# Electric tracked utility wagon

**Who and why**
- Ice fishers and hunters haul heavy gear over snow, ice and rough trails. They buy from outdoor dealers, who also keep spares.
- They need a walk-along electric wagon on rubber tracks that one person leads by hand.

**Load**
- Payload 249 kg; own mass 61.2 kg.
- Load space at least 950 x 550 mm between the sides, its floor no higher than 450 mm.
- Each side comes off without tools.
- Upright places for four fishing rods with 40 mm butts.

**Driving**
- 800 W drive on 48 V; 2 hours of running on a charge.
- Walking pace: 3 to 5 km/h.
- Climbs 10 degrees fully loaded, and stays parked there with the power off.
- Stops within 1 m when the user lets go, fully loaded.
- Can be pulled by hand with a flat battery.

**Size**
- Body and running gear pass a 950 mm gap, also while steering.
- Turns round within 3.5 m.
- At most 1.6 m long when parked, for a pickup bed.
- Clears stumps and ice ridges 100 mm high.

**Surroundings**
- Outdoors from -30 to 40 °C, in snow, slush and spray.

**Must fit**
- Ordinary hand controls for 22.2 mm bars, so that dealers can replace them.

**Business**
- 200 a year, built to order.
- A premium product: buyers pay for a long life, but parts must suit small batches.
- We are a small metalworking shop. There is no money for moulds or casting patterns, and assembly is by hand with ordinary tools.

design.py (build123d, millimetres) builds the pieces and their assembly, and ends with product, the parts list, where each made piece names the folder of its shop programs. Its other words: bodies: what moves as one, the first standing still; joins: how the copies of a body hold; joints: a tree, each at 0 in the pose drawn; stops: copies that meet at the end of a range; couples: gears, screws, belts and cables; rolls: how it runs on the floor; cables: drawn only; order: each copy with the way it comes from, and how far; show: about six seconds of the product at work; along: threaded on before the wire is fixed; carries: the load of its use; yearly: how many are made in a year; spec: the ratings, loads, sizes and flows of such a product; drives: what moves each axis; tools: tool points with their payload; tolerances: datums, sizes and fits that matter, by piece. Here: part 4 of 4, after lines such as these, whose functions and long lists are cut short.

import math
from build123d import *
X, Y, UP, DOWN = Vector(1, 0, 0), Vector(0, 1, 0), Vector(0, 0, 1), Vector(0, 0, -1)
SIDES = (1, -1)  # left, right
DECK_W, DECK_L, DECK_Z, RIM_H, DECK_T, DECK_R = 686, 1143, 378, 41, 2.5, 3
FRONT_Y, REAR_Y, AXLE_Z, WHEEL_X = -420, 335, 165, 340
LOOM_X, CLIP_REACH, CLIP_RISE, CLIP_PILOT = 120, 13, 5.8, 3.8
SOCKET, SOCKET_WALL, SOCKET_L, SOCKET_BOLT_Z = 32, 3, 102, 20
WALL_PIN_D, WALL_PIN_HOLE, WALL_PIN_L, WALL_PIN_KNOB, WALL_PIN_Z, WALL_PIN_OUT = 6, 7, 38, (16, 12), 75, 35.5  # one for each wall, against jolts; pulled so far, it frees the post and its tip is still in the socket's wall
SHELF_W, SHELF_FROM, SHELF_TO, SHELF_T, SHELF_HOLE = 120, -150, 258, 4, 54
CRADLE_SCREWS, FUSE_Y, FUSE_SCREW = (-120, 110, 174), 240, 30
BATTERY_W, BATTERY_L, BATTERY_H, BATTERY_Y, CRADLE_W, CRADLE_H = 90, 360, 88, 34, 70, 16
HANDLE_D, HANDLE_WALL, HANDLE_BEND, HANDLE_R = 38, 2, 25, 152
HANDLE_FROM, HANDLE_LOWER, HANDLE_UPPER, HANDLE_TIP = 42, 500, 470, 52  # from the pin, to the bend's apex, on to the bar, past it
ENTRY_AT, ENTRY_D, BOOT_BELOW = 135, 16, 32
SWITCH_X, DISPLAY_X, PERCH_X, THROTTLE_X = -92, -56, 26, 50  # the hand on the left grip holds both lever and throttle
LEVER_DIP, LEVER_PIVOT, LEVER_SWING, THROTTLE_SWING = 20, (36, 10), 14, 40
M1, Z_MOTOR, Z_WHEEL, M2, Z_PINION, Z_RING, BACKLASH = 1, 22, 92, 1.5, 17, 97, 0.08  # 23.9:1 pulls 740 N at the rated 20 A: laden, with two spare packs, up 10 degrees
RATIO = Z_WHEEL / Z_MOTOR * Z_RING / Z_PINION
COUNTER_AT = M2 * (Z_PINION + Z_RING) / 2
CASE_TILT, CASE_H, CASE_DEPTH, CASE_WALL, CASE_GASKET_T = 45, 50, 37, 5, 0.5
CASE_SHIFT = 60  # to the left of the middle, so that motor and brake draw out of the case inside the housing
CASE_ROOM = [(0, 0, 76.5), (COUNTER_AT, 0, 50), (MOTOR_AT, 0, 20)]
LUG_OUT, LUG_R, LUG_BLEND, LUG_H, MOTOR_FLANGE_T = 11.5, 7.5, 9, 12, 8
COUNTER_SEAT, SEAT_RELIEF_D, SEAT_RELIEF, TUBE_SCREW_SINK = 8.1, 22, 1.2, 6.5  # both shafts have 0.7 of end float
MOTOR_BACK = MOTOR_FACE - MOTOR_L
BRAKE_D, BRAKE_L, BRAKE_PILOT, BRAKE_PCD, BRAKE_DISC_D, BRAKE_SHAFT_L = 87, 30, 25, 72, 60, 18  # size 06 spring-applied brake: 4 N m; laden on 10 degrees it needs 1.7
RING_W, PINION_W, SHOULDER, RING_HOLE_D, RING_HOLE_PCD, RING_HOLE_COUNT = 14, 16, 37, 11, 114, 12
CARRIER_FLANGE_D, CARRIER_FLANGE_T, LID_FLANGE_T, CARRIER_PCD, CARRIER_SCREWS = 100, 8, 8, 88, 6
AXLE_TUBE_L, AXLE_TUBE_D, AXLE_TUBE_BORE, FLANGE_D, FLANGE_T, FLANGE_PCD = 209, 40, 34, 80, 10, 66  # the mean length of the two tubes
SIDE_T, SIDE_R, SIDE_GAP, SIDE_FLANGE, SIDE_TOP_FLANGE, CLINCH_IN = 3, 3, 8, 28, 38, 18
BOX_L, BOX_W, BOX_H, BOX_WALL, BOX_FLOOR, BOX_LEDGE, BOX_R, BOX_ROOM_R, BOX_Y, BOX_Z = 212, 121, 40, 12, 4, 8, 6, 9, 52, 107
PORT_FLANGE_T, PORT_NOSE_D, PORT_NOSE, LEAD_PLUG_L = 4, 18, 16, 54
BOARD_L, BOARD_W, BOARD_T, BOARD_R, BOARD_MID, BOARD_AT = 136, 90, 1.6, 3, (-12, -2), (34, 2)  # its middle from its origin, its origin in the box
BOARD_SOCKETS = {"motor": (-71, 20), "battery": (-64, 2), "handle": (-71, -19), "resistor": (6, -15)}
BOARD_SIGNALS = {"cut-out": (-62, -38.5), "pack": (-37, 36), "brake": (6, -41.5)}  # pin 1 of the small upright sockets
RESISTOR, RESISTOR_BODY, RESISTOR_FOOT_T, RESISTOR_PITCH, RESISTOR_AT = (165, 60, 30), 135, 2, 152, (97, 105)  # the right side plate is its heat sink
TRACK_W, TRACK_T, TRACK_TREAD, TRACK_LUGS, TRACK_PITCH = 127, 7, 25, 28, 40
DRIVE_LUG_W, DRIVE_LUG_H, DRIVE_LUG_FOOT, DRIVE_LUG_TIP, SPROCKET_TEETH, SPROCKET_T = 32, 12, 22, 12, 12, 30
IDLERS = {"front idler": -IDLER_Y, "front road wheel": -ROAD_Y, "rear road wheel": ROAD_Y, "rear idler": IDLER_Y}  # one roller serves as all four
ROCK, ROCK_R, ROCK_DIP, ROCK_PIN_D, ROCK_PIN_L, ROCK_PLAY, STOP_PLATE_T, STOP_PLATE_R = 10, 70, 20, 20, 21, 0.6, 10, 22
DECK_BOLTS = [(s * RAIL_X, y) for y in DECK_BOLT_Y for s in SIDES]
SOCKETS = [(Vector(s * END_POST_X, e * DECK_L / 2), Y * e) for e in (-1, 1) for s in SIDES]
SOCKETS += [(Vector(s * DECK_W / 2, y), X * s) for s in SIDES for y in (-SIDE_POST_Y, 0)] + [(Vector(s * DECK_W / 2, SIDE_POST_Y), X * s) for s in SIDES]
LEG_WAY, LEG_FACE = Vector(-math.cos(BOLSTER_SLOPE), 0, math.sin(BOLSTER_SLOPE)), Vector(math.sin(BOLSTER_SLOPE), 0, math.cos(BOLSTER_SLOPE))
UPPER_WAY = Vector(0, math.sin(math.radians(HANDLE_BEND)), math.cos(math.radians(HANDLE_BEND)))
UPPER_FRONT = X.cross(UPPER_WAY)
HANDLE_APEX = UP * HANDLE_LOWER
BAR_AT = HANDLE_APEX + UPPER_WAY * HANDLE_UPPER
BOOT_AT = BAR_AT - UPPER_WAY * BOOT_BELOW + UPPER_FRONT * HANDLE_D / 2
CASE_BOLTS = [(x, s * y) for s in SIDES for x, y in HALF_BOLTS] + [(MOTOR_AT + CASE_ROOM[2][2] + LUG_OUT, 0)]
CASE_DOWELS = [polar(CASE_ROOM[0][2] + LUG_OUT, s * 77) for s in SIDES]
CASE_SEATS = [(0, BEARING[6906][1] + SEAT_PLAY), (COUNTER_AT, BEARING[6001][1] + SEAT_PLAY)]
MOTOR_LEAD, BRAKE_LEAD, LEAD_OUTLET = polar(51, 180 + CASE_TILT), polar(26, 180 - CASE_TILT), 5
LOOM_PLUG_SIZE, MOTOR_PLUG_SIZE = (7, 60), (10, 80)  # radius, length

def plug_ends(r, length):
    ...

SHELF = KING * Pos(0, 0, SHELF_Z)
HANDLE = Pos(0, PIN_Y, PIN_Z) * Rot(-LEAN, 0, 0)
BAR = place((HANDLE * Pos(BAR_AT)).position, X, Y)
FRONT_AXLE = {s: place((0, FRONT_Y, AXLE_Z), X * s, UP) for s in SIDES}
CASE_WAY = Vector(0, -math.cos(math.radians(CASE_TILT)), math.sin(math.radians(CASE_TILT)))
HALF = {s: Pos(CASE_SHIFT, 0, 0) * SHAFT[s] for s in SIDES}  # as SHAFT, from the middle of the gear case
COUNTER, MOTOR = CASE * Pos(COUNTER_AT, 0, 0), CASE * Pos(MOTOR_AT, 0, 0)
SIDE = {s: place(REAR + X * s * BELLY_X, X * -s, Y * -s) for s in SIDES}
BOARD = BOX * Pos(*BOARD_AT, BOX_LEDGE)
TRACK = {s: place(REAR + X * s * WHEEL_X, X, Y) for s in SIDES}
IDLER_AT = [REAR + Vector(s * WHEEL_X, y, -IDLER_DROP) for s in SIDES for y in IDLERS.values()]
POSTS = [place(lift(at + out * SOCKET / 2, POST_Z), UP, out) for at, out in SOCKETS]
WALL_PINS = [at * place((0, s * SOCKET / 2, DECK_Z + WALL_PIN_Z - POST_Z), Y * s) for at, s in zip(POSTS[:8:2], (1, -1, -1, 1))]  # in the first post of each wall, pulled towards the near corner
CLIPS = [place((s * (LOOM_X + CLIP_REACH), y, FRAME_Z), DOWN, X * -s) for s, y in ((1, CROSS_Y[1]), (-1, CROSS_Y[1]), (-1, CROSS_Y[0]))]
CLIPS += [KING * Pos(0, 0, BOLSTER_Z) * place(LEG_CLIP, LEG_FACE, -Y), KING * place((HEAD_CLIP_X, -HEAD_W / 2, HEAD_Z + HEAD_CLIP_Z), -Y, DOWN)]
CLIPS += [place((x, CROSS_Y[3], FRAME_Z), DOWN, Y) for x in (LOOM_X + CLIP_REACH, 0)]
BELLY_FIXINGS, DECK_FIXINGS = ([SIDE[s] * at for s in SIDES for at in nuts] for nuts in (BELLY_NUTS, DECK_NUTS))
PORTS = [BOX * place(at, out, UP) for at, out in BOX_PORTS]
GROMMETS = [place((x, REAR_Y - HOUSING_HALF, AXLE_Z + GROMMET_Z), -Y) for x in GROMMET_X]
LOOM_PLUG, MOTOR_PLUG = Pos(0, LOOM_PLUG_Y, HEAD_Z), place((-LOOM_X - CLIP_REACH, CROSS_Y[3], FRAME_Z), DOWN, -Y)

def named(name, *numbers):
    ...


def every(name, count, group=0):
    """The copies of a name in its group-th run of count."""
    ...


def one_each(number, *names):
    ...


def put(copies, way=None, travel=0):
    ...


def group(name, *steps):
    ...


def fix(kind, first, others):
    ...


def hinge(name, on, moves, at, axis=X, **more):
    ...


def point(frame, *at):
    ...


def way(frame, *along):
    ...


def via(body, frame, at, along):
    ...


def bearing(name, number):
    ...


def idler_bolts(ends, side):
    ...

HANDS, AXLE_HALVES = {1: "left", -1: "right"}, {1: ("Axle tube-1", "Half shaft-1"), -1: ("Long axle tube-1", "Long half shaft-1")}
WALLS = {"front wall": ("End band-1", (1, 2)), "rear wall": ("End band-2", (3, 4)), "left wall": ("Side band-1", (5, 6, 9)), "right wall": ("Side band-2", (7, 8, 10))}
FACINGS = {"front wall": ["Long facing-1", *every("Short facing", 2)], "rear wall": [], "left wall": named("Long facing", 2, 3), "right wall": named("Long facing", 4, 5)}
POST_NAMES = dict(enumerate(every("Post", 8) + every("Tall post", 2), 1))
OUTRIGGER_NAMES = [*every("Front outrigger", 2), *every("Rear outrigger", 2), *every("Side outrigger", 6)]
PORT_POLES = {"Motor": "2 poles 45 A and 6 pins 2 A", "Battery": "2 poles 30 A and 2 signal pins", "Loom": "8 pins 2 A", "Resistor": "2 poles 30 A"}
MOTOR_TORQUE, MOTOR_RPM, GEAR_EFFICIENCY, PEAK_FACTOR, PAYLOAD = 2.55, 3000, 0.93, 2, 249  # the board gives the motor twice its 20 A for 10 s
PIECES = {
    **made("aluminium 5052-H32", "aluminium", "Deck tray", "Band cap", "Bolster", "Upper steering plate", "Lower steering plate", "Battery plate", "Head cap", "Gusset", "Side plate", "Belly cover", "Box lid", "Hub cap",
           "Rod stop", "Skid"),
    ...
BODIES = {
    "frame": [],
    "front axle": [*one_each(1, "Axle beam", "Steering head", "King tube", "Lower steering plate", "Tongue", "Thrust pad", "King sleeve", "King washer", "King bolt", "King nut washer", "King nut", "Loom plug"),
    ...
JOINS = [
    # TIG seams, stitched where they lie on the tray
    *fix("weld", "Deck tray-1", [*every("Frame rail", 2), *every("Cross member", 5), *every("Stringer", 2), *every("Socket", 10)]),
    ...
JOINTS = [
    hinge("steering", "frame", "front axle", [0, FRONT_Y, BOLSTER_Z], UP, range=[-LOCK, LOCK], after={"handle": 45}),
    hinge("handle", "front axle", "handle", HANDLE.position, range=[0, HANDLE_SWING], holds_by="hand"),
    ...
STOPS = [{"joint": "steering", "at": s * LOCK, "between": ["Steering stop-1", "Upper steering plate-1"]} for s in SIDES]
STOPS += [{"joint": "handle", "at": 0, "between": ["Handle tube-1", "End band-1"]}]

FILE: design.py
COUPLES = [
    {"follows": "countershaft", "drive": "drive", "ratio": -Z_RING / Z_PINION, "between": ["Countershaft-1", "Ring gear-1"]},
    {"follows": "motor", "drive": "countershaft", "ratio": -Z_WHEEL / Z_MOTOR, "between": ["Motor pinion-1", "First wheel-1"]},
    {"follows": "left shaft", "drive": "differential", "ratio": -1, "between": ["Side gear-1", "Spider gear-1"]},
    {"follows": "right shaft", "drive": "differential", "ratio": 1, "between": ["Side gear-2", "Spider gear-1"]},
    {"follows": "lower spider", "drive": "left shaft", "ratio": 1, "between": ["Spider gear-2", "Side gear-1"]},
]

WALL_STEPS = []
for k, (wall, (band, sockets)) in enumerate(WALLS.items()):
    posts, plugs, caps, out = [POST_NAMES[n] for n in sockets], named("Post plug", *sockets), every("Band cap", 2, k), SOCKETS[sockets[0] - 1][1]
    along, holders, stops = X if k < 2 else Y, *(every(name, 4) * (wall == "rear wall") for name in ("Rod holder", "Rod stop"))
    BODIES[wall] = [band, *caps, *posts, *plugs, *FACINGS[wall], *holders, *stops]
    JOINS += fix("weld", band, caps + posts) + fix("glue", band, FACINGS[wall])  # the posts are tacked standing in their own sockets
    # A pin through its first post holds a wall down; pulled by hand, it lets the wall be lifted out
    pin, pull = f"{wall} pin", way(WALL_PINS[k], 0, 0, 1)
    BODIES[pin] = [f"Wall pin-{k + 1}"]
    JOINTS.append({"name": pin, "type": "slide", "on": "frame", "moves": pin, "at": WALL_PINS[k].position, "axis": pull, "range": [0, WALL_PIN_OUT], "comes_out": True, "holds_by": "hand"})
    STOPS.append({"joint": pin, "at": 0, "between": [f"Wall pin-{k + 1}", f"Socket-{sockets[0]}"]})
    JOINTS.append({"name": wall, "type": "slide", "on": "frame", "moves": wall, "at": POSTS[sockets[0] - 1].position, "axis": UP, "range": [0, SOCKET_L], "comes_out": True, "holds_by": "hand",
                   "after": {**({"handle": 45} if k == 0 else {}), pin: WALL_PIN_OUT}})
    STOPS.append({"joint": wall, "at": 0, "between": [posts[0], f"Socket sleeve-{sockets[0]}"]})
    steps = [put(band), put(caps[0], -along, 10), put(caps[1], along, 10), put(posts, out, 30)]
    steps += [step for holder, stop in zip(holders, stops) for step in (group(holder.replace("-", " "), put(holder), put(stop, DOWN, 10)), put("@" + holder.replace("-", " "), out, 30))]
    WALL_STEPS += [group(wall, *steps, put(plugs, UP, 20), *[put(FACINGS[wall], out, 30)] * bool(FACINGS[wall])), put(f"@{wall}", UP, 260), put(f"Wall pin-{k + 1}", pull, 50)]

HALF_STEPS, SHAFT_STEPS, HOUSING_STEPS, RUNNING_STEPS = {}, [], [], []
for k, s in enumerate(SIDES):
    n, hand, out = k + 1, HANDS[s], X * s
    tube, shaft = AXLE_HALVES[s]
    BODIES[f"{hand} wheel"] = [*one_each(n, "Tyre", "Rim"), *every("Wheel bearing outer", 2, k)]
    BODIES[f"{hand} shaft"] = [shaft, *one_each(n, "Side gear", "Thrust washer", "Side key", "Hub key", "Abutment ring", "Axle bearing inner", "Shaft spacer", "Track hub", "Sprocket", "Hub cap", "End bolt, thread lock"),
                               *every("Sprocket sleeve", 4, k), *every("Sprocket washer", 4, k), *every("Sprocket screw, thread lock", 4, k), *every("Hub bearing inner", 2, k)]
    BODIES[f"{hand} track frame"] = [f"Track belt-{n}", *[copy for name, count in (
        ("Track plate", 2), ("Bearing cup", 2), ("Hub bearing outer", 2), ("Cup screw", 6), ("Cup nut", 6), ("Idler axle", 4), ("Idler bearing inner", 8), ("Idler collar", 8), ("Idler washer", 8),
        ("Idler bolt, thread lock", 8), ("Tension lug", 2), ("Lug screw, thread lock", 4), ("Tension screw", 2), ("Tension nut", 2)) for copy in every(name, count, k)]]
    JOINS += fix("press", f"Rim-{n}", every("Wheel bearing outer", 2, k)) + fix("press", f"Track hub-{n}", every("Hub bearing inner", 2, k))
    JOINS += fix("press", f"Side plate-{n}", every("Clinch nut", 5, k) + every("Deck clinch nut", 2, k))
    JOINS += fix("press", tube, f"Lip seal-{n}") + fix("press", shaft, f"Axle bearing inner-{n}")
    JOINTS += [hinge(f"{hand} wheel", "front axle", f"{hand} wheel", point(FRONT_AXLE[s], 0, 0, WHEEL_X)), hinge(f"{hand} shaft", "carrier", f"{hand} shaft", point(HALF[s], 0, 0, SHOULDER)),
               hinge(f"{hand} track pitch", "frame", f"{hand} track frame", TRACK[s].position, range=[-ROCK, ROCK], holds_by="load")]  # its bearings sit on the turning hub
    STOPS += [{"joint": f"{hand} track pitch", "at": e * ROCK, "between": [f"Track plate-{2 + k}", f"Track stop-{n}"]} for e in SIDES]

    HALF_STEPS[s] = [put(tube, out, 10), put(every("Tube screw, thread lock", 4, k), -out, 60)]  # its flange and the motor plate get sealant
    # The half shaft slides in by hand, and is turned until its key finds the side gear's keyway
    SHAFT_STEPS += [group(f"{hand} half shaft", put(shaft), put(f"Side key-{n}", CASE_WAY, 10), put(f"Abutment ring-{n}", out, 170), put(bearing("Axle", n), out, 165)), put(f"@{hand} half shaft", out, 270 - s * CASE_SHIFT),
                    put(f"Retaining ring-{n}", out, 150), put(f"Shaft spacer-{n}", out, 150), put(f"Lip seal-{n}", out, 150), put(f"Hub key-{n}", CASE_WAY, 10)]
    nuts = [put(nut, -way(at, 0, 0, 1), 8) for nut, at in zip(every("Clinch nut", 5, k), BELLY_FIXINGS[5 * k:])] + [put(every("Deck clinch nut", 2, k), DOWN, 8)]
    electrics = ([put("@controller", -out, 50), put(every("Box screw, thread lock", 4), out, 15)] if s == 1 else
                 [put("Braking resistor-1", -out, 40), put(every("Resistor screw, thread lock", 2), out, 15), put(every("Resistor nut", 2), -out, 10)])
    HOUSING_STEPS += [group(f"{hand} side", put(f"Side plate-{n}"), *nuts, put(f"Stop plate-{n}", out, 10), put(f"Track stop-{n}", out, 45), put(f"Track stop washer-{n}", -out, 30), put(f"Track stop nut-{n}", -out, 30), *electrics),
                      put(f"@{hand} side", out, 200), put(every("Side screw, thread lock", 4, k), out, 30)]

    steps = [put(f"Track hub-{n}"), put(f"Sprocket-{n}", out, 85), put(every("Sprocket sleeve", 4, k), out, 35), put(every("Sprocket washer", 4, k), out, 10), put(every("Sprocket screw, thread lock", 4, k), out, 45)]
    cheeks, idlers = {}, []
    for j, e in enumerate(SIDES):
        m, side = 2 * k + j + 1, X * e
        steps.append(put(bearing("Hub", m), side, 20))
        cheeks[e] = [group(f"track cheek {m}", put(f"Track plate-{m}"), put(f"Tension lug-{m}", -side, 10), put(every("Lug screw, thread lock", 2, m - 1), side, 20), put(f"Bearing cup-{m}", side, 15),
                           put(every("Cup screw", 3, m - 1), side, 25), put(every("Cup nut", 3, m - 1), -side, 12), put(f"Tension nut-{m}", -Y, 10), put(f"Tension screw-{m}", -Y, 62)), put(f"@track cheek {m}", side, 35)]
    outer_ends, inner_ends = (range(8 * k + j + 1, 8 * k + 9, 2) for j in (k, 1 - k))
    for m, station in enumerate(IDLERS, 4 * k + 1):
        idler = f"{hand} {station}"
        BODIES[idler] = [f"Idler-{m}", *every("Idler cup", 2, m - 1), *every("Idler bearing outer", 2, m - 1)]
        for end in (2 * m - 1, 2 * m):  # cup and bearing are also shut in between a shoulder and the collar
            JOINS += fix("press", f"Idler cup-{end}", [f"Idler-{m}", f"Idler bearing outer-{end}"])
        JOINTS.append(hinge(idler, f"{hand} track frame", idler, IDLER_AT[m - 1]))
        COUPLES.append({"follows": idler, "drive": "drive", "between": [f"Idler-{m}", f"Sprocket-{n}"], "belt": f"Track belt-{n}"})
        idlers += [group(idler, put(f"Idler-{m}"), put(f"Idler cup-{2 * m - 1}", X, 25), put(f"Idler cup-{2 * m}", -X, 25), put(bearing("Idler", 2 * m), -X, 15), put(f"Idler axle-{m}", X, 90),
                         put(bearing("Idler", 2 * m - 1), X, 30), put(f"Idler collar-{2 * m - 1}", X, 20), put(f"Idler collar-{2 * m}", -X, 20)),
                   put(f"@{idler}", DOWN, 75)]
    # The endless belt goes on from the open side, before the outer cheek. The rear idler, still unbolted, is pushed right forward and
    # rolled in under the lugs; its two screws then tension the belt. A belt is changed the same way, with the outer cheek off
    RUNNING_STEPS += [group(f"{hand} track", *steps, *cheeks[-s], *idlers, *idler_bolts(inner_ends[:-1], -out), {"put": [f"Track belt-{n}"], "in_place": "threaded"},
                            *idler_bolts(inner_ends[-1:], -out), *cheeks[s], *idler_bolts(outer_ends, out)), put(f"@{hand} track", out, 135),
                      put(f"Hub cap-{n}", out, 10), put(f"End bolt, thread lock-{n}", out, 25),
                      group(f"{hand} wheel", put(one_each(n, "Rim", "Tyre")), put(bearing("Wheel", 2 * k + 1), -out, 20), put(f"Wheel spacer-{n}", out, 70), put(bearing("Wheel", 2 * k + 2), out, 20)),
                      put(f"@{hand} wheel", out, 120), put(f"Wheel washer-{n}", out, 20), put(f"Wheel clip-{n}", UP, 34)]

ORDER = [
    put("Deck tray-1"),
    *[step for n in (1, 2) for step in (group(f"rail {n}", put(f"Frame rail-{n}"), put(f"Rail cap-{2 * n - 1}", -Y, 10), put(f"Rail cap-{2 * n}", Y, 10),
                                               put(named("Rail sleeve", *range(n, len(DECK_BOLTS) + 1, 2)), UP, 30)), put(f"@rail {n}", DOWN, 30))],
    put(every("Cross member", 5), DOWN, 30), put(every("Stringer", 2), DOWN, 30),
    *[step for n, (_, out) in enumerate(SOCKETS, 1) for step in (group(f"socket {n}", put(f"Socket-{n}"), put(f"Socket sleeve-{n}", -out, 35)), put(f"@socket {n}", out, 20))],
    put(OUTRIGGER_NAMES, DOWN, 30),
    *[put(named(name, *sockets), SOCKETS[sockets[0] - 1][1] * s, travel) for _, sockets in WALLS.values() for name, s, travel in (("Socket screw", 1, 50), ("Socket nut", -1, 15))],
    put(named("Loom clip", 1, 2, 3, 6, 7), DOWN, 10), put("Motor plug-1", DOWN, 10), put(named("Clip screw", 1, 2, 3, 6, 7, 9), DOWN, 15),
    group("front undercarriage",
          put("Bolster-1"), put("Upper steering plate-1", DOWN, 20), put("King bush-1", UP, 20),
          group("front axle",
                put("Axle beam-1"), put("Tongue-1", -Y, 20), put(every("Gusset", 2), -Y, 20), put("Steering head-1", UP, 20), put("Head cap-1", X, 10), put("Head cap-2", -X, 10), put("King tube-1", DOWN, 90),
                group("steering plate", put("Lower steering plate-1"), put(every("Steering stop", 2), UP, 15)), put("@steering plate", UP, 20),
                put("Thrust pad-1", UP, 25), put("King sleeve-1", UP, 20), put("Stub axle-1", X, 70), put("Stub axle-2", -X, 70), put(every("Stub pin", 2), UP, 35),
                put("Loom clip-5", -Y, 10), put("Clip screw-5", -Y, 15), put("Loom plug-1", UP, 10), put("Clip screw-8", UP, 15)),
          put("@front axle", DOWN, 30), put("King washer-1", UP, 10), put("King bolt-1", UP, 155), put("King nut washer-1", DOWN, 35), put("King nut-1", DOWN, 30),
          put("Loom clip-4", LEG_FACE, 10), put("Clip screw-4", LEG_FACE, 15), put("Battery plate-1", UP, 25), put(every("Battery plate screw, thread lock", 4), UP, 15),
          put(one_each(1, "Battery cradle", "Battery"), UP, 30), put("Fuse holder-1", UP, 10), put(every("Cradle screw, thread lock", 5), DOWN, 15)),
    put("@front undercarriage", DOWN, 60),
    group("controller",
          put("Controller box-1"), *[put(f"{lead} socket-1", way(at, 0, 0, 1), 20) for lead, at in zip(PORT_POLES, PORTS)], put("Thermal pad-1", -X, 45), put("Controller board-1", -X, 40), put(every("Board screw, thread lock", 4), -X, 40),
          put("Lid gasket-1", -X, 10), put("Box lid-1", -X, 10), put(every("Lid screw, thread lock", 6), -X, 15)),
    group("rear undercarriage",
          put("Gear case-1"), *HALF_STEPS[-1], put(every("Case dowel", 2), X, 15),
          group("countershaft", put("Countershaft-1"), put("Wheel key-1", CASE_WAY, 10), put("First wheel-1", -X, 30), put(bearing("Counter", 1), X, 12), put(bearing("Counter", 2), -X, 12)),
          group("differential",
                put("Carrier-1"), put("Carrier bush-2", -X, 20), put("Thrust washer-2", X, 50), put("Side gear-2", X, 50), put(every("Spider gear", 2), X, 45), put("Cross pin-1", CASE_WAY, 80),
                put("Ring gear-1", X, 30), put("Side gear-1", X, 25), put("Thrust washer-1", X, 10),
                group("carrier lid", put("Carrier lid-1"), put("Carrier bush-1", X, 20)), put("@carrier lid", X, 30), put(every("Carrier screw, thread lock", CARRIER_SCREWS), X, 40),
                put(bearing("Carrier", 1), X, 12), put(bearing("Carrier", 2), -X, 12)),
          put("Gear grease-2", X, 45),  # teeth, bearings, bushes and the differential are packed with it too
          group("gear train", put("@differential"), put("@countershaft", CASE_WAY, 30)), put("@gear train", X, 100), put("Case gasket-1", X, 55),  # the two go in together, in mesh
          group("gear cover", put("Gear cover-1"), *HALF_STEPS[1], put("Breather-1", X, 12), put("Gear grease-1", -X, 45)),
          put("@gear cover", X, 55), put(every("Case screw, thread lock", len(CASE_BOLTS)), X, 45),
          # The motor goes on the closed case. In service it comes off by these three screws, with only the belly cover down: 28 to the right, then forward
          group("motor",
                put(one_each(1, "Motor", "Motor rotor")), put("Motor plate-1", X, 30), put(every("Motor screw, thread lock", 4), X, 25), put("Motor pinion-1", X, 30),
                put(one_each(1, "Brake", "Brake disc", "Brake release"), -X, 25), put(every("Brake screw, thread lock", 3), -X, 45)),
          put("@motor", -X, 40), put(every("Motor plate screw, thread lock", 3), X, 100),
          *SHAFT_STEPS, *HOUSING_STEPS),
    put("@rear undercarriage", DOWN, 60),
    put(every("Bolster screw", 4), UP, 60), put(every("Deck screw, thread lock", 4), UP, 45), put(every("Deck washer", 4), DOWN, 18), put(every("Deck nut", 4), DOWN, 16),
    *[{"put": [f"{lead} lead plug-1"], "path": [-Y * 20, -X * 25, -Y * 140]} for lead in ("Motor", "Battery", "Loom")],
    {"put": ["Resistor lead plug-1"], "path": [DOWN * 20, -X * 25, DOWN * 80]},
    group("belly cover", put("Belly cover-1"), put("Skid-1", DOWN, 30), put(every("Grommet", 2), UP, 25)), put("@belly cover", DOWN, 290),
    *[put(named("Belly screw, thread lock", k + 1), way(at, 0, 0, 1), 15) for k, at in enumerate(BELLY_FIXINGS)],
    *RUNNING_STEPS, *WALL_STEPS,
    group("handle",
          put("Handle tube-1"), put("T-bar-1", X, 230), put("Handle foot-1", way(HANDLE, 0, 0, -1), 60), put("Foot pin-1", X, 45), put("Handle bush-1", X, 35),
          put("Handle cap-1", way(HANDLE, *UPPER_WAY), 45), put("Splitter boot-1", way(HANDLE, *UPPER_FRONT), 15), put("Entry grommet-1", way(HANDLE, 0, 1, 0), 15),
          put("Display-1", -X, 185), put("Direction switch-1", -X, 150), put(one_each(1, "Lever perch", "Dead-man lever"), X, 180), put(one_each(1, "Throttle housing", "Throttle paddle"), X, 155),
          put("Grip-1", X, 115), put("Grip-2", -X, 115)),
    put("@handle", way(HANDLE, 0, 0, 1), 50), put(one_each(1, "Hinge pin", "Pin bail"), -X, 60),  # the bail is held open, then sprung into the tip
]


def pigtail(k, d, along=-X, rise=4):
    """From a socket on the board to its socket in the box's wall."""
    x, y = list(BOARD_SOCKETS.values())[k]
    return {"d": d, "finish": "black rubber", "through": [via("frame", BOARD, (x, y, BOARD_T + rise), along), via("frame", PORTS[k], (0, 0, -BOX_WALL), UP)]}


def thin_pigtail(name, k, aside, *bends):
    """From a small socket on the board, over the parts, to the signal pins of a socket in the box's wall."""
    x, y = BOARD_SIGNALS[name]
    return {"d": 3, "finish": "black rubber", "through": [via("frame", BOARD, (x + 1, y, BOARD_T + 6), UP), *[via("frame", BOARD, at, along) for at, along in bends], via("frame", PORTS[k], (*aside, -BOX_WALL), UP)]}


def at_port(k, s):
    return via("frame", PORTS[k], (0, 0, LEAD_PLUG_L), (0, 0, s))


def through_clip(k, s, body="frame"):
    return via(body, CLIPS[k], (CLIP_REACH, 0, CLIP_RISE), (0, s, 0))


def at_plug(body, frame, size, end, s):
    return via(body, frame, plug_ends(*size)[end], (0, s, 0))


def control_lead(*points):
    return {"d": 3, "finish": "black rubber", "through": [via("handle", BAR, at, along) for at, along in points]}


# Rails: 48 V (39 to 54.6) from the battery through its key switch and the 30 A fuse, limited to 25 A; 12 V 0.1 A from the board's
# converter, for the gate drivers; 5 V 0.08 A from its regulator, for the processor, throttle and display.
# Battery: 2 x 4 mm2 to the fuse holder, and on through the box's battery socket to XT60 plug J1. Two thin cores in the same sleeve lead
# the pack's thermistor to J6; open, it reads as cold.
# Motor (20 A rated; 40 A for 10 s, to start): bridge Q1 to Q4, XT60 plug J2, motor socket, 2 x 4 mm2, in-line plug. A shunt in its
# lead reads the current both ways, and the processor's comparators open the bridge at 45 A. Two thin cores lead its thermal cut-out to J4.
# Brake (48 V 0.4 A, pulsed down to 7 W once open): 1 A fuse F2 and transistor Q6, J7, and four thin cores of the motor's lead, two of
# them for its release switch. It is open only while the board has power, the lever is held and the processor asks for it.
# Braking resistor (24 A in pulses, 200 W in the mean): chopper Q5, XT30 plug J5, resistor socket, 2 x 2.5 mm2.
# Handle loom, 8 x 0.25 mm2 from J3 through the loom socket and the in-line plug to the splitter boot, with a lead from there to each
# control: throttle (5 V, ground, signal to the processor), direction switch (signal, ground), display (5 V, ground, two serial lines), and
# the dead-man lever, whose contact lies in series with the cut-out and opens the two gates that pass the drive's pulses.
# Lever let go, wire broken or motor hot: the gates block the drive, the low transistors brake the motor at 20 A, which stops the loaded
# wagon in 0.3 m, and half a second later the brake closes without the processor. Key off, fuse blown, pack tripped or processor in reset:
# it closes at once. Its 4 N m are 95 at the sprockets; laden on 10 degrees they need 42. The lever is the stop; there is no button, encoder or fan.
# What braking returns goes to the pack only between 5 and 45 C and under 53 V. Otherwise the chopper burns as much as the shunt shows coming
# back, and the descent is slowed to the resistor's 200 W. With the pack cut off, it holds the rail at 58 V.
# To be pulled by hand, the brake's release is lifted; its switch then keeps the bridge off.
CABLES = [
    {"d": 9, "finish": "black rubber", "through": [via("frame", SHELF, (0, y, SHELF_T + CRADLE_H / 2), Y) for y in (BATTERY_Y + BATTERY_L / 2 - 2, FUSE_Y - 12)]},
    {"d": 9, "finish": "black rubber", "through": [via("frame", SHELF, (0, FUSE_Y + 12, SHELF_T + 18), Y), through_clip(0, 1), via("frame", GROMMETS[0], (0, 0, 1), DOWN), at_port(1, -1)]},
    {"d": 9, "finish": "black rubber", "through": [at_port(0, 1), ["frame", [202, 190, 240], -X], ["frame", [165, 230, 255], [0, 1, 0.6]], ["frame", [105, 310, 332], -X], at_plug("frame", MOTOR_PLUG, MOTOR_PLUG_SIZE, 0, 1)]},
    {"d": 9, "finish": "black rubber", "through": [at_plug("frame", MOTOR_PLUG, MOTOR_PLUG_SIZE, 1, 1), ["frame", [-238, 300, 303], [0, -0.4, -1]], ["frame", [-198, 285, 266], X], via("frame", MOTOR, (*MOTOR_LEAD, MOTOR_BACK - LEAD_OUTLET), UP)]},
    {"d": 4, "finish": "black rubber", "through": [via("frame", MOTOR_PLUG, Vector(plug_ends(*MOTOR_PLUG_SIZE)[1]) + X * 6.5, Y), ["frame", [-222, 285, 334], [0, -1, -0.5]], ["frame", [-222, 245, 308], [0, -1, -1]],
                                                   via("frame", MOTOR, (*BRAKE_LEAD, MOTOR_BACK - BRAKE_L - LEAD_OUTLET), UP)]},

    {"d": 8, "finish": "black rubber", "through": [at_port(3, 1), ["frame", [210, 432, 130], -X], ["frame", [183, 432, 160], UP], ["frame", [183, 380, 290], [0, -0.4, 1]], through_clip(5, -1), through_clip(6, -1),
                                                   ["frame", [-130, 360, 325], -X], ["frame", [-212, 333, 290], -X], via("frame", SIDE[-1], (RESISTOR_AT[0] - RESISTOR_BODY / 2, RESISTOR_AT[1] + 15, SIDE_T + 18), X)]},
    {"d": 8, "finish": "black rubber", "through": [at_port(2, 1), via("frame", GROMMETS[1], (0, 0, 1), UP), through_clip(1, 1), through_clip(2, 1), ["frame", [-205, -340, 362], -Y], ["frame", [-205, -450, 362], -Y],
                                                   ["frame", [-181, -489.5, 340.5], -LEG_WAY], through_clip(3, 1), ["frame", [-92, -556, 268], [0.7, -0.1, -0.7]],  # the bow gives the steering its slack
                                                   through_clip(4, 1, "front axle"), ["front axle", [50, -492, 195], -Y], at_plug("front axle", LOOM_PLUG, LOOM_PLUG_SIZE, 1, -1)]},
    {"d": 8, "finish": "black rubber", "through": [at_plug("front axle", LOOM_PLUG, LOOM_PLUG_SIZE, 0, -1), ["front axle", [16, -638, 191], -Y], ["front axle", [16, -663, 216], UP], ["front axle", [15, -638, 240], Y],
                                                   ["front axle", [14, -606, 238], Y], ["front axle", [13, -582, 262], UP], ["front axle", [10, -606, 286], -Y],  # the S opens as the handle is lowered
                                                   via("handle", HANDLE, (0, HANDLE_D / 2, ENTRY_AT), (0, -1, 0.3)), via("handle", HANDLE, (0, -9, ENTRY_AT + 50), UP), via("handle", HANDLE, (0, 0, HANDLE_LOWER - 40), UP),
                                                   via("handle", HANDLE, HANDLE_APEX + UPPER_WAY * 40, UPPER_WAY), via("handle", HANDLE, BAR_AT - UPPER_WAY * (BOOT_BELOW + 45) - UPPER_FRONT * 10, UPPER_WAY),
                                                   via("handle", HANDLE, BOOT_AT - UPPER_FRONT * 5, UPPER_FRONT + UPPER_WAY)]},
    pigtail(0, 9), pigtail(1, 9), pigtail(2, 6), pigtail(3, 6, Y, 20),
    thin_pigtail("cut-out", 0, (5, -5), ((-85, -25, 26), (-1, 1, 0)), ((-108, 18, 24), (-1, 1, 0))),
    thin_pigtail("pack", 1, (7, 0), ((-55, 30, 20), (-1, -0.4, 0)), ((-105, 2, 21), -X)),
    thin_pigtail("brake", 0, (5, 5), ((16, -28, 26), Y), ((16, -8, 28), Y), ((-10, 12, 26), -X), ((-100, 35, 24), -X)),
    control_lead(((-38, -6, -14), DOWN), ((-19, -12, -40), X)),
    control_lead(((-42, -11, -14), DOWN), ((-40, -20, -60), DOWN), ((-13, -21, SWITCH_X + 6.5), X)),
    control_lead(((-38, 0, 12), (0, 1, 1)), ((-33, 16, 28), (0.6, 0, 0.8)), ((-21, 3, 40), (0.3, -1, 0))),
    control_lead(((-43, -4, 13), (-0.2, 0.6, 1)), ((-44, 10, 45), UP), ((-14, 5, THROTTLE_X + 4), X)),
]

# Dowel holes, bearing seats, and the two faces that set the shafts' end float
CASE_FEATURES = [*[{"at": [x, y, -LUG_H / 2], "size": "H7", "position": 0.03} for x, y in CASE_DOWELS],
                 *[{"at": [x, 0, -CASE_DEPTH - COUNTER_SEAT / 2], "d": d, "size": "JS7", "position": 0.03} for x, d in CASE_SEATS],
                 {"at": [COUNTER_AT, (SEAT_RELIEF_D + CASE_SEATS[1][1]) / 4, -CASE_DEPTH - COUNTER_SEAT], "place": 0.05}, {"at": [0, FLANGE_PCD / 2, -CASE_H], "place": 0.05}]

product = {
    "name": "Electric tracked utility wagon",
    "yearly": 200,
    "pieces": PIECES,
    "bodies": BODIES,
    "joins": JOINS,
    "joints": JOINTS,
    "stops": STOPS,
    "couples": COUPLES,
    "drives": [{"joint": "drive", "by": ["Motor-1", "Motor rotor-1"], "rated": round(MOTOR_TORQUE * RATIO * GEAR_EFFICIENCY), "peak": round(MOTOR_TORQUE * RATIO * GEAR_EFFICIENCY * PEAK_FACTOR),
                "speed": round(6 * MOTOR_RPM / RATIO), "brake": True}],
    "tools": [{"on": "Deck tray-1", "at": [0, 0, DECK_Z + DECK_T], "payload_kg": PAYLOAD}],
    "rolls": {"along": -Y, "wheels": [["left wheel", "Tyre-1"], ["right wheel", "Tyre-2"]]},
    "cables": CABLES,
    "order": ORDER,
    "show": [{"move": {"handle": 62}, "seconds": 1.2}, {"move": {"dead-man lever": LEVER_SWING, "throttle": THROTTLE_SWING}, "seconds": 0.4}, {"move": {"drive": 720, "roll": 2 * SPROCKET_TEETH * TRACK_PITCH}, "seconds": 2, "steady": True},
             {"move": {"steering": 30, "differential": 90}, "seconds": 1}, {"move": {"steering": -30, "differential": -90}, "seconds": 1.2},
             {"move": {"steering": 0, "differential": 0, "dead-man lever": 0, "throttle": 0}, "seconds": 0.7}, {"move": {"handle": 0}, "seconds": 1}],
    "tolerances": {half: {"general": "ISO 2768-mK", "datums": [[-CASE_ROOM[0][2] - CASE_WALL / 2, 0, 0], [0, 0, -CASE_H + 5]], "features": CASE_FEATURES} for half in ("Gear case", "Gear cover")},
    "carries": [{"on": ["Deck tray-1"], "newtons": round(PAYLOAD * 9.81)}],
    "spec": {"grams": 61200, "volts": 48, "watts": 800, "run_hours": 2, "use": "vehicle, outdoor", "celsius": [-30, 40]},
}
